**Kick-off: benchtop magnetic field scanner**

Labs that develop solar modules and battery cells want to see where current really flows. We will build them a benchtop scanner that sweeps a sensing head over an energised flat sample and maps the magnetic field. Volume is 40 a year.

**Scanning**
- Mapped area 600 × 700 mm. Samples are up to 70 mm tall and 15 kg.
- Head to sample 1 to 5 mm, even within 0.5 mm over the whole scan.
- The bed sags less than 1 mm under the heaviest sample.
- It must show a 100 mA current path, with readings no more than 3 mm apart and positions set in steps of 0.1 mm or finer.
- A full map, including a second pass with the current off, takes three minutes at most.

**Place**
- Everything, motors included, stays within a bench top of 1,500 × 1,200 mm and under a shelf at 700 mm.
- Mass is at most 85 kg, which is what the bench has left.
- Indoor lab air. The lab supplies 36 V d.c.; a computer takes the data.

**Safety**
- A latching emergency stop at the front, to ISO 13850, that cuts motor power and takes a 200 N blow.
- At the ends of horizontal travel, at least 25 mm between head and frame (ISO 13854, finger).
- People will bump the head while loading: 120 N at any point of it must do no harm.

**Making it**
We are a small machine and sheet-metal shop. We can't tool up dies or moulds for this number, and two people assemble each machine on trestles.

# The design

**What 100 mA asks for**

A straight conductor with 100 mA gives B = 2×10⁻⁷ × 0.1 / 0.0035 = 5.7 µT at 3.5 mm, with the film 1 mm from the sample, and 2.7 µT at 7.5 mm, with it 5 mm away. The Earth's field is 25 to 65 µT, so the pass with the current off must be subtracted, and everything magnetic near the sensors should stay still or stay away.

A single sensor stepped across 600 mm every 2.5 mm needs 240 passes. At 80 mm/s each pass of 700 mm takes 9 s, or 35 minutes in all. So I use a row: 64 three-axis sensors at 2.5 mm pitch cover 160 mm, and four strips cover the sample. Four passes and three side steps take about 41 s, and both maps about a minute and a half.

The row lies across the bed in a head of sintered PA12, 170 mm long, closed below by a 0.5 mm film. A 2 mm acrylic mask behind the film leads a push past the chips into the board. The screws of head and bed are 316 stainless.

**Move the head, not the bed**

A moving bed needs sample length plus travel: 700 + 700 = 1,400 mm. Motor and mount add 141 mm, and that is already off the bench. With the bed fixed and a bridge running over it, the frame is 1,140 mm long.

The frame is 60 mm square 6063 slotted profile, sawn and drilled in jigs. It is straight enough to bolt up and far lighter than a base plate: one of 20 mm aluminium would weigh 1.14 × 0.87 × 0.02 × 2,700 = 54 kg of the 85. Three T-slotted planks form the bed, low between the beams, on four 40 × 20 mm bearers. The bearers hang under the frame, within the height of its 25 mm feet.

**Drives**

Toothed belts would be simple, but a 30-tooth, 3 mm pulley moves 90 mm a turn, or 0.45 mm a full step. A 16 mm ball screw with 5 mm lead gives 0.025 mm. Moving the bridge takes perhaps 100 N, which is 100 × 5 / 2π = 80 N mm at the screw; a 2.2 N m NEMA 23 stepper leaves room for the torque it loses at 960 rpm.

The bridge's guides are 810 mm apart and each carriage is only 90 mm long, so one screw at one side would let the bridge skew. I put a screw at each side. Two motors could lose steps separately without the open-loop controller noticing, so one motor turns the right screw and a timing belt behind the rear tie turns the left. A roller in a slot tightens it.

Each screw is held axially at its driven end by a double-row bearing and floats at the other end.

**Keeping the gap even**

The bridge weighs about 23 kg by estimate and hangs on two round shafts with 1,020 mm free. Profile rails along the beams would sag less, but they follow the extrusion's own twist and need shimming on every machine. Shafts need four bored end blocks. At 25 mm diameter and with fixed ends, half the bridge sags one by 115 × 1020³ / (192 × 205,000 × 19,175) = 0.16 mm. A 20 mm shaft would sag 2.4 times as much.

On the bridge, two 20 mm shafts stand 94 mm apart, one above the other, with the X screw between them, and carry an aluminium column. On the column two 12 mm shafts guide the Z slide: two identical blocks, 78 mm apart, joined by the plate that carries the head. A sample of 70 mm with a 5 mm gap needs 75 mm of lift; I give 90 mm.

**Stopping**

Braking from 80 mm/s at 1 m/s² takes 80² / 2,000 = 3.2 mm. The limit switches trip 5.8 mm before the hard stops. The lower Z switch is different, because the film must come close to the bed: an adjustable bolt is set at mid-bed to trip it 1 mm above the bed, 0.5 mm before the stop. Z runs at 20 mm/s and needs 0.2 mm.

With the power cut, the Z motor's detent torque, about 70 N mm, holds the slide's 13 N mm.

**Making and assembling forty**

End blocks, carriages, column and slide blocks are milled from 6061 bar, with seats that must line up bored in one set-up. Covers are laser-cut 5052 sheet, folded. The head, caps and yellow stop collar are sintered nylon, since moulds are out. Screws, bearings, bushings, motors, chains, switches and controller are bought, and their catalogue sizes set the mating faces.

The slot nuts go into the beams first, then frame, bearers, planks, guards and rear blocks. The bridge is built aside with column and slide in it, lowered in with the Y shafts and screws by two people at about 17 kg each and pushed back into the rear blocks, and the front blocks close it. Bearings, tie, belt and motor follow, then the Y tray and the chains. Ball nuts and end blocks stay loose until all is in line. The head is closed and tested on the bench and goes on late.

**Check against the memo**

- *Area:* met. Between switches X runs 514 mm, plus the 160 mm row: 674 mm. Y runs 788 mm, but the row's middle position is about 60 mm forward of the bed's, so a 700 mm sample must lie at least 20 mm forward of centre.
- *Sample height and gap:* met. The film can stand from 1 to 84 mm above the bed.
- *Even gap:* not shown, and to be tested. The shafts sag about 0.2 mm with their own weight if the blocks hold their ends fast, and more on the side where the column stands, but the bridge alone would give 0.65 mm if the ends merely rested. The bed's sag under a heavy sample counts too, and its 0.66 mm at the centre can alone take more than the 0.5 mm allowed. Before release the bearers, planks and shaft ends must be made stiffer, or Z must follow the measured sag, which isn't provided for yet.
- *Bed sag:* met. With 150 N at the centre the plank gives 0.26 mm and the bearers 0.40 mm, together 0.66 mm. On the two inner bearers alone the planks would overhang by 209 mm, and the same load at a tip would sag about 2.2 mm. So each end of the planks has a bearer too, which under that load gives 150 × 780³ / (48 × 70,000 × 26,667) = 0.79 mm. Feet 100 mm from the frame's ends would stand in the way of these bearers, so they stand at 120 mm.
- *100 mA:* to be tested on a reference conductor. With the tallest samples the row comes within about 50 mm of the steel Z shafts' lower ends.
- *Spacing and steps:* met across the bed and in steps, 2.5 mm and 0.025 mm. Along the bed, 3 mm at 80 mm/s needs 27 readings a second, which is to be tested. True position accuracy is to be measured.
- *Three minutes:* met on travel time; motor torque at 80 mm/s and readout rate are to be tested.
- *Bench and shelf:* met, but without the guard below. It is 1,291 × 1,001 mm, and 606 mm high with the Z cover fully up.
- *Mass:* about 77 kg by estimate, to be weighed. That leaves 8 kg for the guard below. Round the whole machine, 4.1 m² of 2 mm polycarbonate would weigh 4.1 × 2.4 = 10 kg, which is too much. Twin-wall sheet of 6 mm, at 1.3 kg/m², would weigh 4.1 × 1.3 = 5.3 kg; whether frame and door keep within the other 2.7 kg has to be worked out too.
- *Supply and data:* met, with a 36 V controller and USB.
- *Emergency stop:* it latches and opens the safety relay's loop. That the relay then cuts motor power as ISO 13850 asks has to be shown from the controller's data. Even at the button's front edge, 45 mm from the block, the blow pulls its two housing screws with only 200 × 45 / 50 = 180 N together. But the housing's slots run up and down, so only the friction under those screws keeps it from sliding; that and the printed collar are to be tested.
- *Finger gap:* met between head and frame, 27 mm at the front and at the sides. With 25 mm the sides would have nothing to spare for tolerances, so the X stops and switches sit 2 mm further in on each side. Front and sides are still measured on every machine, the front because its end block can slide along the beam's slots. The small ends of the stop pins and stop screws do close on their targets.
- *Bump:* to be tested. The head plate sees 40 MPa, but a push at the head's far end can put about 480 N on one 12 mm bushing, which must be checked against its static load rating, and the printed joint needs a real push too.

The main weakness is force. Nothing limits it: a drive can push 2.2 × 2π / 0.005 = 2.8 kN before it stalls. A hand or clamp under the head is protected only by the operator and the stop button, and after a full-force crash into a stop the end blocks must be checked for square. A guard must close off all that moves, stop pins included, with a door that opens the safety relay's loop. Its fit under the shelf, and with the stop button outside, has to be worked out.

**Fingers**

The model that follows doesn't have this guard yet. Without it the machine fails to protect fingers, and that holds up its release.

design.py (build123d, millimetres) builds the pieces and their assembly, and ends with product, the parts list, where each made piece names the folder of its shop programs. Its other words: bodies: what moves as one, the first standing still; joins: how the copies of a body hold; joints: a tree, each at 0 in the pose drawn; stops: copies that meet at the end of a range; couples: gears, screws, belts and cables; followers: pushed along until they touch; cables: drawn only; order: each copy with the way it comes from, and how far; show: about six seconds of the product at work; slings: cloth or cord fast to two bodies; carries: the load of its use; yearly: how many are made in a year; spec: the ratings, loads, sizes and flows of such a product. Part 1 of 3:

FILE: design.py
"""Benchtop gantry scanner: three ball screw axes sweep a line of magnetic sensors over a slotted bed."""
from functools import cache
from math import asin, atan2, degrees, radians, sin

from build123d import *


# A place on a face has its z pointing out of the metal; holes and screws go in from there.
UP, DOWN, FRONT, BACK = Rot(0, 0, 0), Rot(180, 0, 0), Rot(90, 0, 0), Rot(90, 180, 0)
RIGHT, LEFT, HALF_TURN, OVER = Rot(90, 90, 0), Rot(90, -90, 0), Rot(0, 0, 180), Rot(0, 180, 0)
STANDING, HANGING = (Align.CENTER, Align.CENTER, Align.MIN), (Align.CENTER, Align.CENTER, Align.MAX)
CUT, SIDES = Mode.SUBTRACT, (-1, 1)


def on(face, *points):
    return [Pos(*point) * face for point in points]


def each(places, spots):
    return [place * spot for place in places for spot in spots]


def sunk(places, depth):
    return each(places, [Pos(0, 0, -depth)])


def row(count, pitch):
    return GridLocations(pitch, 0, count, 1).local_locations


# Threads and screws; those in metal are set with medium threadlocker
PITCH = {3: 0.5, 4: 0.7, 5: 0.8, 6: 1, 8: 1.25}
TAP_DRILL = {3: 2.5, 4: 3.3, 5: 4.2, 6: 5, 8: 6.8}
CAP_HEAD = {4: (7, 3), 5: (8.5, 4), 6: (10, 5)}  # ISO 4762: head, key
BUTTON_HEAD = {3: (5.7, 2), 4: (7.6, 2.5), 5: (9.5, 3), 6: (10.5, 4), 8: (14, 5)}  # ISO 7380: head, key
CAP_SCREWS = {  # thread and length, by use
    "Bed": (5, 20), "Guard": (5, 12), "Tie": (5, 20), "Housing": (5, 30), "Flange": (5, 20), "Y motor": (5, 80),
    "Motor": (5, 70), "Rear member": (6, 45), "Front member": (5, 45), "Bracket": (4, 12), "Bottom plate": (5, 50),
    "Top plate": (5, 35), "Head plate": (5, 12), "Stop": (6, 12)}
BUTTON_SCREWS = {  # thread and length, by use
    "Frame": (8, 20), "Block": (6, 16), "Belt cover": (3, 8), "Y tray": (5, 10), "Controller": (5, 10), "X tray": (4, 10),
    "Gland bracket": (4, 10), "Chain": (3, 10), "Chain end": (3, 6), "Cover": (5, 10), "Switch": (3, 16),
    "Y mount": (5, 25), "Mount": (5, 16), "Head": (4, 12)}
TAPPING_SCREWS = {"Plug": (2.2, 6.5), "Board": (2.2, 6.5), "Peg": (2.9, 9.5)}
WASHER = {4: (4.3, 9, 0.8), 6: (6.4, 12, 1.6)}  # ISO 7089
GRUB, SINK, Z_SINK = 6, 7, 6  # length of the set screws; depth of the counterbores
FINGER = 27  # gap that the X stops leave beside the head: 25 by ISO 13854, and 2 for tolerances

# Frame: 30 series profile with slot 8
WIDTH, LENGTH, BEAM, FOOT = 870, 1140, 60, 25
SLOT_PITCH, SLOT, LIP, CORE, CAP = 30, 8.2, 2.2, 6.8, 2
SPAN, SIDE_X, DECK, BEAM_Z = WIDTH - 2 * BEAM, (WIDTH - BEAM) / 2, FOOT + BEAM, FOOT + BEAM / 2
INNER_SLOT, OUTER_SLOT = SIDE_X - SLOT_PITCH / 2, SIDE_X + SLOT_PITCH / 2
CORES = GridLocations(SLOT_PITCH, SLOT_PITCH, 2, 2).local_locations
PEG_PLAY = 0.5  # of the printed pegs in the cores, so that all four go in at once
CROSS_Y, FOOT_Y, BEARER_Y = (BEAM / 2, LENGTH - BEAM / 2), (120, LENGTH - 120), (80, 270, LENGTH - 270, LENGTH - 80)
PLANK, PLANK_LENGTH, BED, BED_PITCH = SPAN / 3, LENGTH - 2 * BEAM - 2, 15, 50
BEARER, BEARER_SINK = (2 * SIDE_X, 40, 20), 8
BED_LINE, CABLE_RISE = 0.5, 12  # depth of the fine groove between two slots; the cable's hole above the middle of its cap

# Drives: NEMA 23 motors and 16 x 5 ball screws
MOTOR, MOTOR_LENGTH, MOTOR_FLANGE, MOTOR_CAP, PILOT = 57, 84, 5, 10, 38.1
MOTOR_BOLTS = GridLocations(47.14, 47.14, 2, 2).local_locations
MOUNT, WINDOW, WINDOW_R = 57, (37, 47), 5.5  # the motor mount and its window for coupling and belt
MOUNT_BASE, DOWEL = (MOUNT - WINDOW[1]) / 2, (5, 16)
MOUNT_PINS = [Pos(s * 12, s * 23.5) for s in SIDES]  # its dowels, shut in blind holes
DOWEL_PLAY = 0.05  # they are fast in the block and slip into the mount, so that both go in at once
MOUNT_BOLTS = [Pos(s * 23, -s * 5) for s in SIDES]  # its own screws, clear of the belt
SCREW, LEAD, NUT, NUT_FLANGE = 16, 5, 28, 10
NUT_BOLTS = PolarLocations(19, 4, 45).local_locations
NUT_PORT = each([Rot(0, 0, 22.5)], on(BACK, (0, 24, NUT_FLANGE / 2)))  # M6 grease port in the flange
FIXED, FLOATING, PASSAGE = (12, 28, 12), (10, 22, 6), 24  # bearings 3001 and 6900; the hole behind the first
SHIM = 0.5  # behind the fixed bearing, picked so that its outer ring is clamped
STUB, COUPLING, COUPLING_Z, HUB = 34, 30, 35.5, 10  # STUB: the screw's end beyond the fixed bearing
Y_SHAFT, X_SHAFT, Z_SHAFT = 25, 20, 12
Y_BUSH, X_BUSH, Z_BUSH = (35, 40), (28, 30), (19, 28)  # ball bushings KH2540, KH2030 and KH1228, ISO 10285
PRESS = 0.05  # their drawn cups are so much larger than their seats
SWITCH, BUTTON = (27.8, 15.9, 10.3), (9.1, 30, 5.15)  # DIN 41635 form A, and where its telescopic plunger's tip lies
SWITCH_BOLTS, SWITCH_SLEEVE, PLUNGER = [Pos(s * 11.1, -s * 5.15) for s in SIDES], 8, (4, 16)
SWITCH_TRIP, SWITCH_TRAVEL = 1.2, 8
OVERRUN = 5.8  # from the trip to the hard stop; braking from 80 mm/s at 1 m/s2 takes 3.2
SWITCH_BACK = BUTTON[1] - SWITCH_TRIP - OVERRUN

# Y axis: blocks and carriages are measured from the top of the frame
BLOCK, Y_SPAN, SHAFT_Z, SCREW_Z = (BEAM, 30, 100), 1050, 32, 69
BLOCK_Y = [(LENGTH + s * Y_SPAN) / 2 for s in SIDES]
GUARD, GUARD_LENGTH, GUARD_X = (50, 75, 5), Y_SPAN - BLOCK[1] - 1, SPAN / 2 + 4
TIE, TIE_Y, SHEET = (WIDTH, 65, 10), BLOCK_Y[1] + BLOCK[1] / 2, 1.5
PULLEY, PULLEY_WIDTH, BELT, BELT_Z = 28, 14, (10, 1.5), 22.5
PULLEY_SEAT = BELT_Z - PULLEY_WIDTH / 2  # the screw's shoulder
ROLLER, ROLLER_AT, ROLLER_SLOT = 20, (-364, 8), (22, 6.6)
BELT_COVER, BELT_TONGUE = (WIDTH - MOTOR - 2, TIE[1] + 2 * SHEET, 32.5), (14, 30)
PULLEY_GUARD = (MOTOR, TIE[2] + MOUNT, SHEET)
CARRIAGE, CARRIAGE_TOP = (40, 90, 203), 215
CX, CY = CARRIAGE[0] / 2, CARRIAGE[1] / 2
PIN, FRONT_GAP, REAR_GAP = 8, 90, 40  # stop pins leave a finger room between head and front beam, and behind the nuts

# Bridge and Z unit: measured from the top of the frame, under the X screw
BRIDGE_Y, HEAD_X = 743, 162
X_SCREW_Z, X_SHAFT_Z, BRIDGE_SPAN = 151, (104, 198), 2 * SIDE_X - CARRIAGE[0]
FRONT_MEMBER, FRONT_MEMBER_AT = (BRIDGE_SPAN, 10, 90), (0, -27, 168)
GROOVE = 5  # in the left carriage: the front member lifts out of it and is drawn off to the left
REAR_MEMBER, REAR_MEMBER_AT = (BRIDGE_SPAN, 12, 120), (0, 28, 155)
REAR_FACE = REAR_MEMBER_AT[1] - REAR_MEMBER[1] / 2
COLUMN, COLUMN_Z = (60, 40, 248), 77
Z_WIDTH, Z_BLOCK, Z_STROKE, Z_SCREW_Y, Z_GAUGE = 78, 35, 90, -59, 54
TOP_PLATE, BOTTOM_PLATE = 32, 45  # the cover's edge never rises past the bottom plate, so no gap opens for a finger
TOP_PLATE_Y, BOTTOM_PLATE_Y, Z_BLOCK_Y = (-29, 20, 79), (-16, 39), (-37.5, 22.5)  # edges from the Z screw
COVER, COVER_Y = (85, 73, 400), -108
X_REACH, X_HOME_Y = 50, -22  # of the pin on the column, and of the home switch that it trips

# Head
HEAD_DEPTH, HEAD_FOOT, SHOULDER, WALL, LID, FILM = 16, (170, 36, 10), (65, 36), 2.5, 3.5, 0.5
HEAD_HEIGHT, HEAD_LEFT, HEAD_MID = 75 - FILM, COVER[0] / 2 - HEAD_FOOT[0], (COVER[0] - HEAD_FOOT[0]) / 2
HEAD_OUTLINE = [(HEAD_LEFT, 0), (COVER[0] / 2, 0), (COVER[0] / 2, HEAD_HEIGHT),
                (HEAD_LEFT + SHOULDER[0], HEAD_HEIGHT), (HEAD_LEFT, HEAD_HEIGHT - SHOULDER[1])]
POCKET, DUCT = (87, 38, 11), 9.5  # room for the readout board, and the cable's way to it
MORTISE, HEAD_PAD = 22, (70, 3.5)  # how deep the head plate stands in the head, and the thicker wall behind it
SENSOR_BOARD, SENSOR_BOLTS = (164, 30, 1), [Pos(x, -11) for x in (-76, -33, 33, 76)]
READOUT_BOARD, READOUT_BOLTS = (80, 36, 1.6), GridLocations(72, 28, 2, 2).local_locations
SENSORS, SENSOR_PITCH, SENSOR_Y, HEADER_Y, BOARD_HOLE = 64, 2.5, 2.5, -11, 2.7
MASK, MASK_HOLE = 2, 5  # backs the film, and has windows for the sensors and the header's pins
MASK_WINDOWS = {SENSOR_Y - 0.75: (SENSORS * SENSOR_PITCH, 3.5), HEADER_Y: (25, 3)}

# Travel
X_LIMITS = (FINGER - SPAN / 2 - HEAD_LEFT, SPAN / 2 - FINGER - COVER[0] / 2)  # of the column's middle
TRIP_GAP, STOP_GAP = 1, 0.5  # between film and bed at the lower Z switch and at the hard stop
Z_DROP = DECK + COLUMN_Z - HEAD_HEIGHT - FILM - FOOT - BED - STOP_GAP
Z_BLOCK_Z = (BOTTOM_PLATE + Z_DROP, COLUMN[2] - Z_BLOCK - Z_STROKE + Z_DROP)
HEAD_PLATE = (50, 10, MORTISE + Z_BLOCK_Z[1] + Z_BLOCK)
TAPPET, TAPPET_HEAD, Z_REACH = (4, 16), (7, 2.8), 7  # a locked bolt under the slide sets the trip gap

# Cable chains: (fixed end to bend, height of the loop, fall of the upper run, moving end along and above the fixed end)
LINK, CHAIN_WALL, TONGUE = (20, 28, 20), 1.5, 30
CHAIN_R, CHAIN_LEAN = 48, 62  # the links' least radius, under half the height between the ends; slope of the loop's back
X_CHAIN, X_CHAIN_AT = (201, 140, 0, 112, 140), (50, 40, 217)
Y_CHAIN, Y_CHAIN_AT = (244, 153, 8, 153, 107), (456, 590, 49)
X_TRAY, Y_TRAY, TRAY_WALL, BRACKET = (850, 40, 25), (LENGTH, 45, 30), 2, (25, 40, 30, 5)
GLAND_BRACKET, GLAND_NUT = (90, 50, 30, 4), (12, 15, 3)

# Emergency stop and controller
STOP_HOUSING, COLLAR, STOP_STROKE = 62, (58, 2.5), 4
PEG, PEG_SCREW_Z, SLOT_FLOOR = 14, 9, 21  # collar and gland cap are screwed by their pegs, from the side slots
CONTROLLER = (164, 56, 48)  # on the rear beam

# Where the main pieces stand
SIDE_BEAMS = [Pos(s * SIDE_X, LENGTH / 2, BEAM_Z) for s in SIDES]
CROSS_BEAMS = [Pos(0, y, BEAM_Z) for y in CROSS_Y]
BEARERS = [Pos(0, y, FOOT) for y in BEARER_Y]
PLANKS = each([Pos(0, LENGTH / 2, FOOT)], row(3, PLANK))
FEET = [Pos(s * INNER_SLOT, y, FOOT) * DOWN for s in SIDES for y in FOOT_Y]
GUARDS = [Pos(s * GUARD_X, LENGTH / 2, DECK) * Rot(0, 0, -90 * s) for s in SIDES]
FRONT_BLOCKS, REAR_BLOCKS = ([Pos(s * SIDE_X, y, DECK) for s in SIDES] for y in BLOCK_Y)
AT_TIE = Pos(0, TIE_Y, DECK + SCREW_Z) * BACK
AT_Y_TRAY = Pos(WIDTH / 2, LENGTH / 2, Y_CHAIN_AT[2] - TRAY_WALL) * Rot(0, 0, -90)
AT_STOP = Pos(SIDE_X, 0, DECK + BLOCK[2])
AT_CONTROLLER = Pos(230, LENGTH, BEAM_Z) * BACK
AT_BRIDGE = Pos(0, BRIDGE_Y, DECK)
CARRIAGES = each([AT_BRIDGE], row(2, 2 * SIDE_X))
AT_X_TRAY = AT_BRIDGE * Pos(0, REAR_FACE, CARRIAGE_TOP)
AT_COLUMN = AT_BRIDGE * Pos(HEAD_X, 0)
AT_BOTTOM_PLATE = AT_COLUMN * Pos(0, Z_SCREW_Y, COLUMN_Z)
AT_TOP_PLATE = AT_BOTTOM_PLATE * Pos(0, 0, COLUMN[2])
Z_BLOCKS = [AT_BOTTOM_PLATE * Pos(0, 0, z) for z in Z_BLOCK_Z]
AT_COVER = AT_COLUMN * Pos(0, COVER_Y, COLUMN_Z)
AT_HEAD_PLATE, AT_HEAD = AT_COVER * Pos(0, SHEET), AT_COVER * Pos(0, 0, -HEAD_HEIGHT)

# Places on the frame and the end blocks
FRAME_BOLTS = each(on(LEFT, (-SPAN / 2, 0, 0)) + on(RIGHT, (SPAN / 2, 0, 0)), CORES)
BEARER_BOLTS = each(on(DOWN, (0, 0, -BEARER[2])), row(2, 2 * INNER_SLOT))
PLANK_BOLTS = each(on(DOWN, *[(0, y - LENGTH / 2) for y in BEARER_Y]), row(2, 4 * BED_PITCH))
BED_BOLTS = each(each(on(DOWN, (0, 0, -BEARER[2])), row(3, PLANK)), row(2, 4 * BED_PITCH))
GUARD_BOLTS = each([Pos(0, OUTER_SLOT - GUARD_X, GUARD[2])], row(4, 318))
BLOCK_BOLTS = each([DOWN], row(2, SLOT_PITCH))
BLOCK_GRUB = on(LEFT, (-BLOCK[0] / 2, 0, SHAFT_Z))
BLOCK_SHAFT, BLOCK_BEARING = (on(BACK, (0, BLOCK[1] / 2, z)) for z in (SHAFT_Z, SCREW_Z))
HOUSING_BOLTS = each(on(BACK, (0, BLOCK[1] / 2, 88)), row(2, SLOT_PITCH))
Y_STOP = on(FRONT, (0, -BLOCK[1] / 2, 89))  # keeps the nut on its ball track if the stop pin is out
FRONT_STRIKER, REAR_STRIKER = (on(face, (CX + BUTTON[2], s * BLOCK[1] / 2, SCREW_Z - BUTTON[0])) for face, s in ((BACK, 1), (FRONT, -1)))
PEG_BOLTS = each(on(LEFT, (-SLOT_FLOOR, 0)) + on(RIGHT, (SLOT_FLOOR, 0)),
                 GridLocations(SLOT_PITCH, STOP_HOUSING - 2 * PEG_SCREW_Z, 2, 2).local_locations)
BELT_COVER_BOLTS = each(on(BACK, (30, TIE[1] / 2, 5)) + on(FRONT, (30, -TIE[1] / 2, 5)), row(3, 380))
PULLEY_GUARD_SEAT = on(LEFT, (-WIDTH / 2, 0, PULLEY_GUARD[1] / 2))
PULLEY_GUARD_BOLTS = each([Pos(0, -MOUNT / 2)], row(2, 30))
SHEET_BOLTS = BELT_COVER_BOLTS + each(PULLEY_GUARD_SEAT, PULLEY_GUARD_BOLTS)
PLUG_BOLTS = on(BACK, (WIDTH / 2 - 8, TIE[1] / 2, 22)) + on(FRONT, (WIDTH / 2 - 8, -TIE[1] / 2, 22))

# Places on the bridge and the trays
Y_BUSH_SEAT, Y_NUT_SEAT = (on(BACK, (0, CY, z)) for z in (SHAFT_Z, SCREW_Z))
X_GRUBS = on(FRONT, *[(0, -CY, z) for z in X_SHAFT_Z])
FRONT_MEMBER_BOLTS = on(RIGHT, *[(CX, FRONT_MEMBER_AT[1], X_SHAFT_Z[1] + s * 9) for s in SIDES])  # clear of the motor mount
REAR_MEMBER_PINS = [(REAR_MEMBER_AT[1], X_SCREW_Z + s * 38) for s in SIDES]
LEFT_BOLTS, RIGHT_BOLTS = (on(face, *[(x, *pin) for pin in REAR_MEMBER_PINS]) for face, x in ((LEFT, -CX), (RIGHT, CX)))
LEFT_NIPPLE, RIGHT_NIPPLE = on(LEFT, (-CX, 0, 50)), on(RIGHT, (CX, 0, 20))  # feed the room between the two bushings
X_DRIVE = on(RIGHT, (CX, 0, X_SCREW_Z))
FRONT_PIN, REAR_PIN = on(FRONT, (-14, -CY, 52)), on(BACK, (-14, CY, 94))
Y_SWITCHES = [Pos(CX + BUTTON[2], 0, SCREW_Z) * turn * Pos(-BUTTON[2], CY - SWITCH_BACK) * RIGHT * Rot(0, 0, -90) for turn in (UP, HALF_TURN)]
Y_SWITCH_BOLTS = on(RIGHT, *[(CX, bolt.position.Y, bolt.position.Z) for bolt in each(Y_SWITCHES, SWITCH_BOLTS)])
X_HOME_SWITCH = on(Rot(0, 0, 90), (X_LIMITS[1] + COLUMN[0] / 2 + X_REACH + SWITCH_BACK - SIDE_X, X_HOME_Y, CARRIAGE_TOP))
Y_BRACKET = on(Rot(0, 0, -90) * OVER, (CX, 0, Y_CHAIN_AT[2] + Y_CHAIN[4] - DECK))
GLAND_BRACKET_SEAT = on(UP, (CX, -3, 120))
GLAND_BRACKET_BOLTS = each(on(RIGHT, (0, 0, -20)), row(2, 36))
GLAND_SEAT = on(RIGHT, (GLAND_BRACKET[0], 13, -17))
X_STOPS = on(FRONT, *[(x + s * (COLUMN[0] / 2 + 5), REAR_FACE, 123) for s, x in zip(SIDES, X_LIMITS)])
X_END_SWITCH = on(FRONT * Rot(0, 0, -90), (X_LIMITS[0] - COLUMN[0] / 2 - SWITCH_BACK, REAR_FACE, 170))
SLEEVE_SEAT = on(FRONT, (-310, REAR_FACE, 170))  # for the lead of that switch
CHAIN_BOLTS = row(2, 14)
X_TRAY_BOLTS = each([Pos(0, 6.5, TRAY_WALL)], row(2, 750))
Y_TRAY_BOLTS = each(on(BACK, (0, TRAY_WALL, 23)), row(3, 480))
BRACKET_BOLTS = each(on(BACK, (0, 0, 19)), CHAIN_BOLTS)

# Places on the Z unit, the head and the controller
X_NUT_SEAT = on(RIGHT, (COLUMN[0] / 2, 0, X_SCREW_Z))
X_BUSH_SEATS = on(RIGHT, *[(COLUMN[0] / 2, 0, z) for z in X_SHAFT_Z])
X_STRIKER = on(RIGHT, (COLUMN[0] / 2, X_HOME_Y + BUTTON[0], CARRIAGE_TOP + BUTTON[2]))
X_BRACKET = on(OVER, (0, COLUMN[1] / 2, X_CHAIN_AT[2] + X_CHAIN[4]))
BOTTOM_BOLTS = each(on(BACK, (0, BOTTOM_PLATE_Y[1], 7)), row(2, 36))
TOP_BOLTS = each([Pos(0, -Z_SCREW_Y, TOP_PLATE)], row(2, 36))
Z_DRIVE = on(Rot(0, 0, 90), (0, 0, TOP_PLATE))
Z_GRUBS = each([Pos(0, 0, TOP_PLATE / 2)], on(LEFT, (-Z_WIDTH / 2, 0)) + on(RIGHT, (Z_WIDTH / 2, 0)))
Z_HOME_SWITCH = on(FRONT * HALF_TURN, (0, TOP_PLATE_Y[0], SWITCH_BACK))
Z_END_SWITCH = on(FRONT, (0, BOTTOM_PLATE_Y[0], BOTTOM_PLATE - Z_REACH + TRIP_GAP - STOP_GAP + SWITCH_TRIP - BUTTON[1]))
Z_STRIKER = on(DOWN, (BUTTON[0], BOTTOM_PLATE_Y[0] - BUTTON[2]))
Z_BLOCK_BOLTS = each(on(FRONT, (0, Z_BLOCK_Y[0], Z_BLOCK / 2)), row(2, 30))
COVER_BOLTS = on(FRONT, (0, 0, 30), (0, 0, 160))
HEAD_BOLTS = each(on(BACK, (0, HEAD_DEPTH, HEAD_HEIGHT - MORTISE / 2)), row(3, 18))
READOUT_SEAT = on(BACK, (-45, 7, 31))
LID_BOLTS = each(on(BACK, (HEAD_MID, HEAD_DEPTH, READOUT_SEAT[0].position.Z)), GridLocations(POCKET[0] + 8, 30, 2, 2).local_locations)
SENSOR_SEAT = on(OVER, (HEAD_MID, HEAD_FOOT[1] / 2, MASK + SENSOR_BOARD[2]))
GROMMET_SEAT = on(UP, (32, SHEET + HEAD_PLATE[1] / 2, HEAD_HEIGHT))
SOCKET_SEAT = on(RIGHT, (CONTROLLER[0] / 2, -12, 25))
CONTROLLER_BOLTS = each([Pos(0, SLOT_PITCH / 2)], row(2, CONTROLLER[0] + 18))


def drive_holes(drive, thickness):  # a fixed bearing's seat, with the threads and dowels of the motor mount round it
    return [("drill", PASSAGE, thickness, drive), ("seat", FIXED[1], FIXED[2] + SHIM, drive),
            ("tap", 5, 12.5, each(drive, MOTOR_BOLTS + MOUNT_BOLTS)), ("seat", DOWEL[0], DOWEL[1] / 2, each(drive, MOUNT_PINS))]


def z_shaft_holes(thickness):
    return [("seat", Z_SHAFT, thickness, sunk(row(2, Z_GAUGE), -thickness)), ("tap", 5, 9, Z_GRUBS)]


# Hole tables: (kind, diameter, depth, places). A "seat" is reamed or bored, a "sink" takes a screw's head.
SIDE_BEAM_HOLES = [  # for the key that tightens the screws in the slots, and for the caps' barbs either way round
    ("drill", 6, BEAM, each(on(LEFT, *[(-BEAM / 2, y - LENGTH / 2, 0) for y in CROSS_Y]), CORES)),
    ("drill", 6, 45, each([Pos(0, s * (LENGTH - SLOT_PITCH) / 2, -BEAM / 2) for s in SIDES], BLOCK_BOLTS)),
    ("drill", 5.8, BEAM, each([Pos(0, y - LENGTH / 2, -BEAM / 2) for y in BLOCK_Y], BLOCK_BOLTS))]
CROSS_BEAM_HOLES = [("tap", 8, 20, FRAME_BOLTS)]
STOP_HOUSING_HOLES = [("drill", 3.2, 14, PEG_BOLTS)]
BEARER_HOLES = [("drill", 5.5, BEARER[2], BEARER_BOLTS + BED_BOLTS), ("sink", 10, BEARER_SINK, BEARER_BOLTS + BED_BOLTS)]

PLANK_HOLES = [("tap", 5, 10, PLANK_BOLTS)]
GUARD_HOLES = [("drill", 5.5, GUARD[2], GUARD_BOLTS)]
BLOCK_HOLES = [("seat", Y_SHAFT, BLOCK[1], BLOCK_SHAFT), ("tap", 6, 16, BLOCK_BOLTS), ("tap", 5, 20, BLOCK_GRUB)]
FRONT_BLOCK_HOLES = BLOCK_HOLES + [
    ("seat", FLOATING[1], BLOCK[1], BLOCK_BEARING), ("tap", 5, 10, FRONT_STRIKER),
    ("drill", 5.5, BLOCK[1], HOUSING_BOLTS), ("sink", 10, SINK, HOUSING_BOLTS)]

REAR_BLOCK_HOLES = BLOCK_HOLES + drive_holes(BLOCK_BEARING, BLOCK[1]) + [("tap", 5, 10, REAR_STRIKER), ("tap", 6, 14, Y_STOP)]
TIE_SEATS = each([Pos(0, 0, TIE[2])], row(2, 2 * SIDE_X))
TIE_HOLES = [("drill", 5.5, TIE[2], each(TIE_SEATS, MOTOR_BOLTS) + each(TIE_SEATS[:1], MOUNT_PINS + MOUNT_BOLTS)),
             ("tap", 3, 8, SHEET_BOLTS)]
CARRIAGE_HOLES = [
    ("seat", Y_BUSH[0], CARRIAGE[1], Y_BUSH_SEAT), ("seat", NUT, CARRIAGE[1], Y_NUT_SEAT),
    ("tap", 5, 12, each(Y_NUT_SEAT, NUT_BOLTS)),
    ("seat", X_SHAFT, CARRIAGE[0], on(RIGHT, *[(CX, 0, z) for z in X_SHAFT_Z])),
    ("drill", 6, 24, X_GRUBS), ("tap", 5, 37, X_GRUBS)]
LEFT_CARRIAGE_HOLES = CARRIAGE_HOLES + [
    ("drill", 10, CARRIAGE[0], X_DRIVE), ("seat", FLOATING[1], 14, X_DRIVE),
    ("drill", 6.6, CARRIAGE[0], LEFT_BOLTS), ("sink", 11, SINK, LEFT_BOLTS), ("tap", 5, 16, LEFT_NIPPLE),
    ("tap", 4, 8, on(FRONT, (11, -CY, 85)) + on(LEFT, (-CX, 0, 138)))]
RIGHT_CARRIAGE_HOLES = CARRIAGE_HOLES + drive_holes(X_DRIVE, CARRIAGE[0]) + [
    ("drill", 6.6, CARRIAGE[0], RIGHT_BOLTS), ("sink", 11, SINK, RIGHT_BOLTS),
    ("drill", 5.5, CARRIAGE[0], FRONT_MEMBER_BOLTS), ("sink", 10, SINK, FRONT_MEMBER_BOLTS),
    ("tap", 5, 10, FRONT_PIN + REAR_PIN + RIGHT_NIPPLE),
    ("tap", 4, 8.5, each(Y_BRACKET, BRACKET_BOLTS) + each(GLAND_BRACKET_SEAT, GLAND_BRACKET_BOLTS)),
    ("tap", 6, 10, on(LEFT, (-CX, -38, 89), (-CX, -18, 89))),
    ("tap", 3, 7, Y_SWITCH_BOLTS + each(X_HOME_SWITCH, SWITCH_BOLTS))]
FRONT_MEMBER_HOLES = [
    ("tap", 5, 14, sunk(each([Pos(SIDE_X, 0)], FRONT_MEMBER_BOLTS), CARRIAGE[0])),
    ("drill", 6.6, FRONT_MEMBER[1], on(FRONT, (335, FRONT_MEMBER_AT[1] - FRONT_MEMBER[1] / 2, 136)))]
REAR_MEMBER_HOLES = [
    ("tap", 6, 14, on(LEFT, *[(-BRIDGE_SPAN / 2, *pin) for pin in REAR_MEMBER_PINS])
     + on(RIGHT, *[(BRIDGE_SPAN / 2, *pin) for pin in REAR_MEMBER_PINS]) + X_STOPS),
    ("tap", 3, 7, each(X_END_SWITCH, SWITCH_BOLTS)), ("drill", 6, REAR_MEMBER[1], SLEEVE_SEAT),
    ("tap", 4, 10, sunk(each([AT_BRIDGE.inverse() * AT_X_TRAY], X_TRAY_BOLTS), TRAY_WALL))]
X_TRAY_HOLES = [("drill", 4.5, TRAY_WALL, X_TRAY_BOLTS),
                ("drill", 3.4, TRAY_WALL, each([AT_X_TRAY.inverse() * AT_BRIDGE * Pos(X_CHAIN_AT)], CHAIN_BOLTS))]
Y_TRAY_HOLES = [("drill", 5.5, TRAY_WALL, each(sunk(Y_TRAY_BOLTS, TRAY_WALL), [DOWN])),
                ("drill", 3.4, TRAY_WALL, each([AT_Y_TRAY.inverse() * Pos(Y_CHAIN_AT) * Rot(0, 0, 90)], CHAIN_BOLTS))]
BRACKET_HOLES = [  # one pair of threads for each chain
    ("drill", 4.5, BRACKET[3], sunk(BRACKET_BOLTS, -BRACKET[3])),
    ("tap", 3, BRACKET[3] + 1.5, each(on(DOWN, (0, X_CHAIN_AT[1] - COLUMN[1] / 2), (0, Y_CHAIN_AT[0] - SIDE_X - CX)), CHAIN_BOLTS))]
COLUMN_HOLES = [
    ("seat", X_BUSH[0], COLUMN[0], X_BUSH_SEATS), ("seat", NUT, COLUMN[0], X_NUT_SEAT),
    ("tap", 5, 14, each(X_NUT_SEAT, NUT_BOLTS) + X_STRIKER),
    ("tap", 5, 12, each([Pos(0, Z_SCREW_Y, COLUMN_Z + COLUMN[2] - TOP_PLATE)], TOP_BOLTS)),
    ("drill", 5.5, COLUMN[1], each([Pos(0, Z_SCREW_Y + COLUMN[1], COLUMN_Z)], BOTTOM_BOLTS))]
TOP_PLATE_HOLES = z_shaft_holes(TOP_PLATE) + drive_holes(Z_DRIVE, TOP_PLATE) + [
    ("drill", 5.5, TOP_PLATE, TOP_BOLTS), ("sink", 10, SINK, TOP_BOLTS), ("tap", 3, 7, each(Z_HOME_SWITCH, SWITCH_BOLTS)),
    ("tap", 4, 8.5, each([AT_TOP_PLATE.inverse() * AT_COLUMN * X_BRACKET[0]], BRACKET_BOLTS))]
BOTTOM_PLATE_HOLES = z_shaft_holes(BOTTOM_PLATE) + [
    ("seat", FLOATING[1], BOTTOM_PLATE, [Pos(0, 0, BOTTOM_PLATE)]), ("tap", 5, 12, BOTTOM_BOLTS),
    ("tap", 3, 7, each(Z_END_SWITCH, SWITCH_BOLTS))]
Z_BLOCK_HOLES = [
    ("seat", NUT, Z_BLOCK, [DOWN]), ("seat", Z_BUSH[0], Z_BLOCK, each([DOWN], row(2, Z_GAUGE))),
    ("tap", 5, 12, each([DOWN], NUT_BOLTS) + Z_BLOCK_BOLTS), ("tap", TAPPET[0], 15, Z_STRIKER)]
PLATE_BOLTS = each([Pos(0, -Z_BLOCK_Y[0], z) for z in Z_BLOCK_Z], Z_BLOCK_BOLTS)
HEAD_PLATE_HOLES = [("drill", 5.5, HEAD_PLATE[1], PLATE_BOLTS), ("sink", 10, Z_SINK, PLATE_BOLTS),
                    ("drill", 10, HEAD_PLATE[1], on(FRONT, (-16.5, 0, Z_BLOCK_Z[1] - NUT_FLANGE / 2))),  # for the grease gun
                    ("tap", 5, HEAD_PLATE[1], COVER_BOLTS),
                    ("tap", 4, HEAD_PLATE[1], on(FRONT, *[(bolt.position.X, 0, -MORTISE / 2) for bolt in HEAD_BOLTS]))]
HEAD_HOLES = [("drill", 4.5, HEAD_DEPTH / 2, HEAD_BOLTS), ("sink", 10, HEAD_PAD[1], sunk(HEAD_BOLTS, -HEAD_PAD[1])),
              ("drill", 7, WALL, GROMMET_SEAT),
              ("drill", 1.7, 6, each(SENSOR_SEAT, SENSOR_BOLTS) + each(READOUT_SEAT, READOUT_BOLTS) + sunk(LID_BOLTS, LID))]
BELT_COVER_HOLES = [("drill", 3.4, SHEET, sunk(BELT_COVER_BOLTS, -SHEET)), ("drill", 2.6, SHEET, sunk(PLUG_BOLTS, -SHEET))]
PULLEY_GUARD_HOLES = [("drill", 3.4, SHEET, sunk(PULLEY_GUARD_BOLTS, -SHEET))]
GLAND_BRACKET_HOLES = [("drill", 4.5, GLAND_BRACKET[3], each(GLAND_BRACKET_BOLTS, [DOWN])),
                       ("drill", 12.5, GLAND_BRACKET[3], GLAND_SEAT)]
COVER_HOLES = [("drill", 5.5, SHEET, COVER_BOLTS)]
MOUNT_HOLES = [("drill", PASSAGE, MOUNT, [Pos(0, 0, MOUNT)]), ("seat", PILOT, MOUNT - MOUNT_BASE, [Pos(0, 0, MOUNT)]),
               ("drill", 5.5, MOUNT, each([Pos(0, 0, MOUNT)], MOTOR_BOLTS + MOUNT_BOLTS)),
               ("seat", DOWEL[0] + DOWEL_PLAY, DOWEL[1] / 2 + 0.5, each(MOUNT_PINS, [DOWN]))]


def holes(table):
    """Cuts a hole table into the piece; a thread's drill goes three pitches deeper."""
    for kind, d, depth, places in table:
        with Locations(places):
            Cylinder(d / 2, depth, align=HANGING, mode=CUT)
            if kind == "tap":
                Cylinder(TAP_DRILL[d] / 2, depth + 3 * PITCH[d], align=HANGING, mode=CUT)
            if kind == "seat" and d <= 12:
                Cylinder(d / 2 - 0.1, depth + 1, align=HANGING, mode=CUT)


def block(size, centre, table):
    with BuildPart() as piece:
        with Locations(centre):
            Box(*size)
        holes(table)
    return piece.part


def bar(section, plane, length, table=()):
    with BuildPart() as piece:
        with BuildSketch(plane):
            add(section)
        extrude(amount=length / 2, both=True)
        holes(table)
    return piece.part


def ring(bore, outside, width):
    with BuildPart() as piece:
        Cylinder(outside / 2, width, align=STANDING)
        Hole(bore / 2)
    return piece.part


def turned(*profile):
    with BuildPart() as piece:
        with BuildSketch(Plane.XZ):
            Polygon(*profile, align=None)
        revolve(axis=Axis.Z)
    return piece.part


# Sections
@cache
def beam_section():
    edge = BEAM / 2
    with BuildSketch() as slot:
        Polygon((edge, 0), (edge, SLOT / 2), (edge - LIP, SLOT / 2), (edge - LIP, 8.25), (25, 8.25),
                (SLOT_FLOOR, 4.25), (SLOT_FLOOR, 0), align=None)
        mirror(about=Plane.XZ)
    with BuildSketch() as void:
        Polygon((0, 0), (28, 0), (28, 4.5), (24, 4.5), (19.5, 9), (12.5, 9), (10.75, 10.75), align=None)
        mirror(about=Plane.XZ)
    with BuildSketch() as section:
        RectangleRounded(BEAM, BEAM, 2)
        with PolarLocations(0, 4):
            add(void.sketch, mode=CUT)
            with GridLocations(0, SLOT_PITCH, 1, 2):
                add(slot.sketch, mode=CUT)
        with Locations(CORES):
            Circle(CORE / 2, mode=CUT)
    return section.sketch


def plank_section():
    hang = (Align.CENTER, Align.MAX)
    with BuildSketch() as section:
        with Locations((0, BED)):
            Rectangle(PLANK - 0.4, 4, align=hang)
            with GridLocations(BED_PITCH, 0, 5, 1):  # a rib under each T-slot 6
                Rectangle(18, BED, align=hang)
                Rectangle(6, 7, align=hang, mode=CUT)
                with Locations((0, -2.5)):
                    Rectangle(11, 4.5, align=hang, mode=CUT)
            with GridLocations(BED_PITCH, 0, 4, 1):
                RegularPolygon(BED_LINE, 4, mode=CUT)
    return section.sketch


def angle_section(width, height, wall, walls=1):
    """An angle, or with two walls a channel, with its heel at the origin."""
    with BuildSketch() as section:
        Rectangle(width, height, align=Align.MIN)
        with Locations((wall, wall)):
            Rectangle(width - walls * wall, height, align=Align.MIN, mode=CUT)
    return section.sketch


def folded_section(width, depth, sheet=SHEET):
    """Sheet folded to a U, its back on the x axis."""
    with BuildSketch() as section:
        Rectangle(width, depth, align=(Align.CENTER, Align.MIN))
        fillet(section.vertices().group_by(Axis.Y)[0], 2 * sheet)
        with Locations((0, sheet)):
            RectangleRounded(width - 2 * sheet, 2 * depth, sheet, align=(Align.CENTER, Align.MIN), mode=CUT)
    return section.sketch


def top_plate_outline():
    front, shoulder, rear = TOP_PLATE_Y
    with BuildSketch() as outline:
        with Locations((0, front)):
            Rectangle(Z_WIDTH, shoulder - front, align=(Align.CENTER, Align.MIN))
            Rectangle(COLUMN[0], rear - front, align=(Align.CENTER, Align.MIN))
        fillet(outline.vertices().group_by(Axis.Y)[1].sort_by(Axis.X)[1:3], 9)
    return outline.sketch


def groove_outline():  # as seen from the right; it runs out at the carriage's top
    with BuildSketch(Plane.YZ.offset(CX)) as outline:
        with Locations((FRONT_MEMBER_AT[1], FRONT_MEMBER_AT[2] + 5)):
            SlotCenterToCenter(FRONT_MEMBER[2] + 10, FRONT_MEMBER[1] + 0.2, rotation=90)
    return outline.sketch


def head_opening(play):
    with BuildSketch() as opening:
        with Locations((HEAD_MID, READOUT_SEAT[0].position.Z)):
            Rectangle(POCKET[0] + 17 - 2 * play, POCKET[1] + 3 - 2 * play)
    return opening.sketch


# Frame and bed
def make_side_beam():
    return bar(beam_section(), Plane.XZ, LENGTH, SIDE_BEAM_HOLES)


def make_cross_beam():
    return bar(beam_section(), Plane.YZ, SPAN, CROSS_BEAM_HOLES)


def make_stop_housing():
    return bar(beam_section(), Plane.XY, STOP_HOUSING, STOP_HOUSING_HOLES)


def make_bed_plank():
    return bar(plank_section(), Plane.XZ, PLANK_LENGTH, PLANK_HOLES)


def make_bed_bearer():  # under the frame
    return block(BEARER, (0, 0, -BEARER[2] / 2), BEARER_HOLES)


def pegged_plate(outline, thickness, peg, table):
    with BuildPart() as plate:
        extrude(outline, thickness)
        chamfer(plate.edges().group_by(Axis.Z)[-1], 0.5)
        with Locations(CORES):  # pegs in the profile's cores
            Cylinder((CORE - PEG_PLAY) / 2, peg, align=HANGING)
        holes(table)
    return plate.part


def make_beam_cap(table=()):
    plate = pegged_plate(RectangleRounded(BEAM, BEAM, 2), CAP, 4, table)
    with BuildPart() as cap:
        add(plate)
        with BuildSketch(*[Plane.XZ.offset(s * 16) for s in SIDES]):  # spring arms in the profile's hollow
            Polygon((6, 0), (7.4, -17), (8.5, -17), (8.9, -15), (8.9, 0), align=None)
            mirror(about=Plane.YZ)
        extrude(amount=3, both=True)
        # Barbs in its cross holes: 22 degrees to go on, 34 to come off
        with BuildSketch(*[Plane.XZ.offset(s * SLOT_PITCH / 2) for s in SIDES]):
            Polygon((8.5, -17), (9.7, -14), (9.7, -13.5), (8.9, -12.3), (8.5, -12.3), align=None)
            mirror(about=Plane.YZ)
        extrude(amount=1.25, both=True)
        with Locations((0, -BEAM / 2)):  # notch for prising it off
            Box(10, 8, 0.8, align=STANDING, mode=CUT)
    return cap.part


def make_cable_cap():
    return make_beam_cap([("drill", 6, CAP, [Pos(0, CABLE_RISE, CAP)])])


def screwed_plate(outline, thickness, hole):
    pilots = each(on(RIGHT, (BEAM / 2, 0, -PEG_SCREW_Z)), row(2, SLOT_PITCH))
    return pegged_plate(outline, thickness, PEG, [("drill", hole, thickness, [DOWN]), ("drill", 2.3, BEAM, pilots)])


def make_gland_cap():
    return screwed_plate(RectangleRounded(BEAM, BEAM, 2), CAP, 12.4)


def make_stop_collar():  # panel hole for 22 mm buttons, IEC 60947-5-1
    return screwed_plate(Circle(COLLAR[0] / 2), COLLAR[1], 22.3)

# Y axis
def make_guard():
    return bar(angle_section(*GUARD), Plane.YZ, GUARD_LENGTH, GUARD_HOLES)


def make_front_block():
    return block(BLOCK, (0, 0, BLOCK[2] / 2), FRONT_BLOCK_HOLES)


def make_rear_block():
    return block(BLOCK, (0, 0, BLOCK[2] / 2), REAR_BLOCK_HOLES)

def make_rear_tie():
    with BuildPart() as tie:
        Box(*TIE, align=STANDING)
        holes(TIE_HOLES)
        with BuildSketch():
            with Locations(row(2, 2 * SIDE_X)):
                Circle(PASSAGE / 2)
            with Locations(ROLLER_AT):  # the belt is tightened by sliding its roller down this slot
                SlotOverall(*ROLLER_SLOT, rotation=90)
        extrude(amount=TIE[2], mode=CUT)
    return tie.part


def make_belt_cover():
    with BuildPart() as cover:
        with BuildSketch(Plane.YZ.offset(WIDTH / 2)):
            with Locations((0, BELT_COVER[2])):
                add(folded_section(*BELT_COVER[1:]), rotation=180)
        extrude(amount=-BELT_COVER[0])
        with Locations((WIDTH / 2 - BELT_COVER[0] - BELT_TONGUE[0] / 2, 0, BELT_COVER[2])):  # reaches into the motor mount
            Box(*BELT_TONGUE, SHEET, align=HANGING)
        holes(BELT_COVER_HOLES)
    return cover.part


def make_belt_plug():
    with BuildPart() as plug:
        with BuildSketch(Plane.YZ.offset(WIDTH / 2)):
            with Locations((0, TIE[2] + 0.2)):
                RectangleRounded(TIE[1], BELT_COVER[2] - SHEET - TIE[2] - 0.4, 2, align=(Align.CENTER, Align.MIN))
        extrude(amount=-2)
        with Locations(PLUG_BOLTS):
            Box(14, 8, 8, align=HANGING)
        holes([("drill", 1.7, 8, PLUG_BOLTS)])
    return plug.part


def make_pulley_guard():  # shuts the outer window of the Y motor's mount
    return block(PULLEY_GUARD, (0, 0, SHEET / 2), PULLEY_GUARD_HOLES)


def guide_shaft(d, length):
    with BuildPart() as shaft:
        Cylinder(d / 2, length, align=STANDING)
        chamfer(shaft.edges().filter_by(GeomType.CIRCLE), 0.5)
    return shaft.part


def make_y_shaft():
    return guide_shaft(Y_SHAFT, BLOCK_Y[1] - BLOCK_Y[0] + BLOCK[1])


def make_y_tray():
    return bar(angle_section(*Y_TRAY[1:], TRAY_WALL, 2), Plane.YZ, Y_TRAY[0], Y_TRAY_HOLES)


# Bridge
def make_left_carriage():
    with BuildPart() as carriage:
        add(block(CARRIAGE, (0, 0, CARRIAGE_TOP - CARRIAGE[2] / 2), LEFT_CARRIAGE_HOLES))
        extrude(groove_outline(), -GROOVE, mode=CUT)
    return carriage.part


def make_right_carriage():
    return block(CARRIAGE, (0, 0, CARRIAGE_TOP - CARRIAGE[2] / 2), RIGHT_CARRIAGE_HOLES)


def make_front_member():
    tongue = Vector(GROOVE - 0.5, 0, 0)
    return block(Vector(FRONT_MEMBER) + tongue, Vector(FRONT_MEMBER_AT) - tongue / 2, FRONT_MEMBER_HOLES)


def make_rear_member():
    return block(REAR_MEMBER, REAR_MEMBER_AT, REAR_MEMBER_HOLES)


def make_x_shaft():
    return guide_shaft(X_SHAFT, BRIDGE_SPAN + 2 * CARRIAGE[0])


def make_x_tray():
    return bar(angle_section(*X_TRAY[1:], TRAY_WALL), Plane.YZ, X_TRAY[0], X_TRAY_HOLES)


def make_chain_bracket():
    return bar(angle_section(*BRACKET[1:]), Plane.YZ, BRACKET[0], BRACKET_HOLES)


def make_gland_bracket():
    reach, length, leg, sheet = GLAND_BRACKET
    with BuildPart() as bracket:
        with BuildSketch(Plane.XZ):
            with Locations((reach / 2, 0)):
                add(folded_section(reach, leg, sheet), rotation=180)
        extrude(amount=length / 2, both=True)
        holes(GLAND_BRACKET_HOLES)
    return bracket.part


def make_motor_mount():
    with BuildPart() as mount:
        Box(MOTOR, MOTOR, MOUNT, align=STANDING)
        with BuildSketch(Plane.YZ):
            with Locations((0, MOUNT / 2)):
                RectangleRounded(*WINDOW, WINDOW_R)
        extrude(amount=MOTOR / 2, both=True, mode=CUT)
        holes(MOUNT_HOLES)
    return mount.part


# Z unit
def make_column():
    return block(COLUMN, (0, 0, COLUMN_Z + COLUMN[2] / 2), COLUMN_HOLES)


def make_top_plate():
    with BuildPart() as plate:
        extrude(top_plate_outline(), TOP_PLATE)
        holes(TOP_PLATE_HOLES)
    return plate.part


def make_bottom_plate():
    front, rear = BOTTOM_PLATE_Y
    return block((Z_WIDTH, rear - front, BOTTOM_PLATE), (0, (front + rear) / 2, BOTTOM_PLATE / 2), BOTTOM_PLATE_HOLES)


def make_z_block():
    front, rear = Z_BLOCK_Y
    return block((Z_WIDTH, rear - front, Z_BLOCK), (0, (front + rear) / 2, Z_BLOCK / 2), Z_BLOCK_HOLES)


def make_z_shaft():
    return guide_shaft(Z_SHAFT, COLUMN[2] + TOP_PLATE)


def make_head_plate():
    return block(HEAD_PLATE, (0, HEAD_PLATE[1] / 2, HEAD_PLATE[2] / 2 - MORTISE), HEAD_PLATE_HOLES)


def make_z_cover():
    with BuildPart() as cover:
        extrude(folded_section(*COVER[:2]), COVER[2])
        holes(COVER_HOLES)
    return cover.part


# Head
def make_head_housing():  # solid, to bear a knock at its far end
    length, depth, _ = HEAD_FOOT
    back, middle, mouth = Plane.XZ.offset(-HEAD_DEPTH), READOUT_SEAT[0].position.Z, sunk(GROMMET_SEAT, WALL)[0].position
    with BuildPart() as housing:
        with BuildSketch(Plane.XZ):
            Polygon(*HEAD_OUTLINE, align=None)
        extrude(amount=-HEAD_DEPTH)
        with Locations((HEAD_MID, depth / 2)):
            Box(*HEAD_FOOT, align=STANDING)
        edges = housing.edges()
        fillet(edges - edges.group_by(Axis.Z)[0] - edges.filter_by_position(Axis.Y, HEAD_DEPTH, depth), 1.5)
        with Locations((0, HEAD_DEPTH + HEAD_PAD[1] / 2, HEAD_HEIGHT)):
            Box(*HEAD_PAD, MORTISE, align=HANGING)
        with Locations((0, SHEET + HEAD_PLATE[1], HEAD_HEIGHT)):  # the head plate bears on the mortise's back and floor
            Box(HEAD_PLATE[0] + 0.6, HEAD_PLATE[1] + 0.3, MORTISE, align=(Align.CENTER, Align.MAX, Align.MAX), mode=CUT)
        # Rooms for the lid, the two boards, their ribbon and the cable
        with BuildSketch(back):
            add(head_opening(0))
        extrude(amount=LID, mode=CUT)
        with BuildSketch(back):
            with Locations((HEAD_MID, middle)):
                RectangleRounded(*POCKET[:2], 2)
        extrude(amount=POCKET[2], mode=CUT)
        with Locations(each(READOUT_SEAT, READOUT_BOLTS)):
            Cylinder(3, 2, align=HANGING)
        with Locations((HEAD_MID, depth / 2)):
            Box(length - 2 * WALL, depth - 2 * WALL, SENSOR_SEAT[0].position.Z, align=STANDING, mode=CUT)
        with Locations((HEAD_MID, 9)):
            Box(32, 8, middle, align=STANDING, mode=CUT)
        with BuildLine():
            FilletPolyline(mouth, (mouth.X, mouth.Y, middle), (0, mouth.Y, middle), radius=20)
        with BuildSketch(Plane(mouth)):
            Circle(DUCT / 2)
        sweep(mode=CUT)
        holes(HEAD_HOLES)
    return housing.part


def make_head_lid():
    with BuildPart() as lid:
        with BuildSketch(Plane.XZ.offset(-HEAD_DEPTH)):
            add(head_opening(0.3))
        extrude(amount=LID)
        holes([("drill", 2.6, LID, LID_BOLTS), ("sink", 5, 2, LID_BOLTS)])
    return lid.part


def make_sensor_film():  # closes the underside of the head
    return block((*HEAD_FOOT[:2], FILM), (0, 0, FILM / 2), [])


def make_sensor_mask():  # leads a push on the film past the sensors into the board
    with BuildPart() as mask:
        with BuildSketch():
            Rectangle(*SENSOR_BOARD[:2])
            for y, window in MASK_WINDOWS.items():
                with Locations((0, y)):
                    Rectangle(*window, mode=CUT)
            with Locations(SENSOR_BOLTS):
                Circle(MASK_HOLE / 2, mode=CUT)
        extrude(amount=MASK)
    return mask.part


def circuit_board(size, bolts):
    with BuildPart() as board:
        Box(*size, align=STANDING)
        with Locations(bolts):
            Hole(BOARD_HOLE / 2)
    return board.part


def make_sensor_board():  # 64 three-axis field sensors in a line, facing the bed
    return circuit_board(SENSOR_BOARD, SENSOR_BOLTS)


def make_readout_board():  # reads the line and sends it out on RS-485
    return circuit_board(READOUT_BOARD, READOUT_BOLTS)


# Bought parts
@cache
def ball_track(turns):
    with BuildPart() as groove:
        with BuildLine():
            Helix(LEAD, LEAD, SCREW / 2)
        with BuildSketch(Plane.XZ):
            with Locations((SCREW / 2, 0)):  # the pointed arch has straight flanks
                Polygon((-1.5, 0), (0.5, -2), (0.5, 2), align=None)
        sweep(is_frenet=True)
    with BuildPart() as turn:
        Cylinder(SCREW / 2, LEAD, rotation=(0, 0, 90))
        with Locations([(0, 0, k * LEAD) for k in (-2, -1, 0, 1)]):
            add(groove.part, mode=CUT)
    low, high = ends = turn.faces().filter_by(GeomType.PLANE).sort_by(Axis.Z)
    steps = [Pos(0, 0, -(k + 0.5) * LEAD) for k in range(turns)]
    return Solid(Shell([steps[0] * high, steps[-1] * low, *each(steps, turn.faces() - ends)]))


def make_ball_screw(span, stub):
    """From the outer face of the fixed bearing: span to the floating bearing, stub toward the motor."""
    groove = -span - FLOATING[2]
    drive_end = [(10, PULLEY_SEAT, stub), (FIXED[0], -FIXED[2], PULLEY_SEAT), (SCREW, -14, -FIXED[2])]
    far_end = [(13, -span, 7 - span), (FLOATING[0], groove, -span), (7, groove - 0.95, groove),
               (FLOATING[0], groove - 2.5, groove - 0.95)]
    with BuildPart() as screw:
        for d, start, end in drive_end + far_end:
            with Locations((0, 0, start)):
                Cylinder(d / 2, end - start, align=STANDING)
        with Locations((5.5, 0, PULLEY_SEAT + 2)):  # flat for the set screws
            Box(2, 10, stub, align=STANDING, mode=CUT)
        with Locations((0, 0, groove - 2.5)):  # centre hole
            Cone(2.1, 0.8, 2.25, align=STANDING, mode=CUT)
        with Locations((0, 0, -14)):
            add(ball_track(int(span - 16) // LEAD))
    return screw.part


def make_ball_nut():
    with BuildPart() as nut:
        with BuildSketch():
            Circle(24)
            Rectangle(40, 48, mode=Mode.INTERSECT)
            with Locations(*NUT_BOLTS, (0, 19), (0, -19)):
                Circle(2.75, mode=CUT)
        extrude(amount=NUT_FLANGE)
        Cylinder(NUT / 2 - 0.02, 32, align=HANGING)
        Hole(SCREW / 2)
        holes([("drill", 6, 8, NUT_PORT), ("drill", 2, 17, NUT_PORT)])
    return nut.part


def make_nut_nipple():
    return turned((0, -6.5), (3, -6.5), (3, 0), (4, 0), (4, 3), (2.5, 3), (0, 1.5))


def make_lock_nut():
    with BuildPart() as nut:
        Cylinder(8.25, 1, align=STANDING)
        with BuildSketch(Plane.XY.offset(1)):
            RegularPolygon(8.5, 6, major_radius=False)
        extrude(amount=6)
        Hole(FIXED[0] / 2)
    return nut.part


def make_bushing(shaft, outside, length):
    return ring(shaft + 0.04, outside + PRESS, length)


def motor_slice(start, end):
    with BuildPart() as piece:
        with BuildSketch(Plane.XY.offset(start)):
            Rectangle(MOTOR, MOTOR)
            with GridLocations(MOTOR, MOTOR, 2, 2):
                RectangleRounded(20, 20, 5, mode=CUT)
        extrude(amount=end - start)
    return piece.part


def make_motor():
    return motor_slice(MOTOR_FLANGE, MOTOR_LENGTH - MOTOR_CAP)


def make_motor_cap():
    with BuildPart() as cap:
        add(motor_slice(MOTOR_LENGTH - MOTOR_CAP, MOTOR_LENGTH))
        chamfer(cap.edges().group_by(Axis.Z)[-1], 1.5)
    return cap.part


def make_motor_flange():
    with BuildPart() as flange:
        with BuildSketch():
            RectangleRounded(MOTOR, MOTOR, 4)
            with Locations(MOTOR_BOLTS):
                Circle(2.6, mode=CUT)
        extrude(amount=MOTOR_FLANGE)
        Cylinder(PILOT / 2 - 0.02, 1.6, align=HANGING)
        Hole(4.03)
    return flange.part


def make_motor_shaft():
    with BuildPart() as shaft:
        with Locations((0, 0, -21)):
            Cylinder(4, 21 + MOTOR_FLANGE, align=STANDING)
            with Locations((4.5, 0)):
                Box(2, 8, 15, align=STANDING, mode=CUT)
    return shaft.part


def make_coupling():
    with BuildPart() as coupling:
        Cylinder(12.5, COUPLING)
        with Locations((0, 0, -1)):
            add(ring(20, 26, 2), mode=CUT)
        Hole(4.01)
        Cylinder(5.01, COUPLING, align=HANGING, mode=CUT)
        holes([("drill", 4, 10, on(RIGHT, (12.5, 0, -HUB), (12.5, 0, HUB)))])
    return coupling.part


def make_pulley():
    with BuildPart() as pulley:
        Cylinder(PULLEY / 2, PULLEY_WIDTH)
        with Locations([(0, 0, s * (PULLEY_WIDTH - 1.5) / 2) for s in SIDES]):
            Cylinder(16, 1.5)
        Hole(5.01)
        holes([("drill", 4, 12, on(RIGHT, (PULLEY / 2, 0, 0)))])
    return pulley.part


def make_belt():  # links the two Y screws
    def to_roller(x):  # where the strand from the top of a pulley leaves it and meets the underside of the roller
        reach, side = Vector(ROLLER_AT) - Vector(x, 0), 1 if x < 0 else -1
        tilt = asin((PULLEY / 2 + BELT[1] + ROLLER / 2) / reach.length)
        normal = reach.normalized().rotate(Axis.Z, side * (90 - degrees(tilt)))
        return Vector(x, 0) + normal * PULLEY / 2, Vector(ROLLER_AT) - normal * (ROLLER / 2 + BELT[1])

    (a, b), (d, c) = to_roller(-SIDE_X), to_roller(SIDE_X)
    with BuildPart() as belt:
        with BuildSketch():
            with BuildLine():
                lower = Line((SIDE_X, -PULLEY / 2), (-SIDE_X, -PULLEY / 2))
                TangentArc(lower @ 1, a, tangent=(-1, 0))
                Line(a, b)
                TangentArc(b, c, tangent=b - a)
                Line(c, d)
                TangentArc(d, lower @ 0, tangent=d - c)
            inside = make_face()
            offset(amount=BELT[1])
            add(inside, mode=CUT)
        extrude(amount=BELT[0] / 2, both=True)
    return belt.part


def make_roller_stud():
    low, high = BELT_Z - 6.1, BELT_Z + 6.1
    return turned((0, -11), (3, -11), (3, TIE[2]), (7, TIE[2]), (7, low), (4, low), (4, high), (6, high), (6, 30), (0, 30))
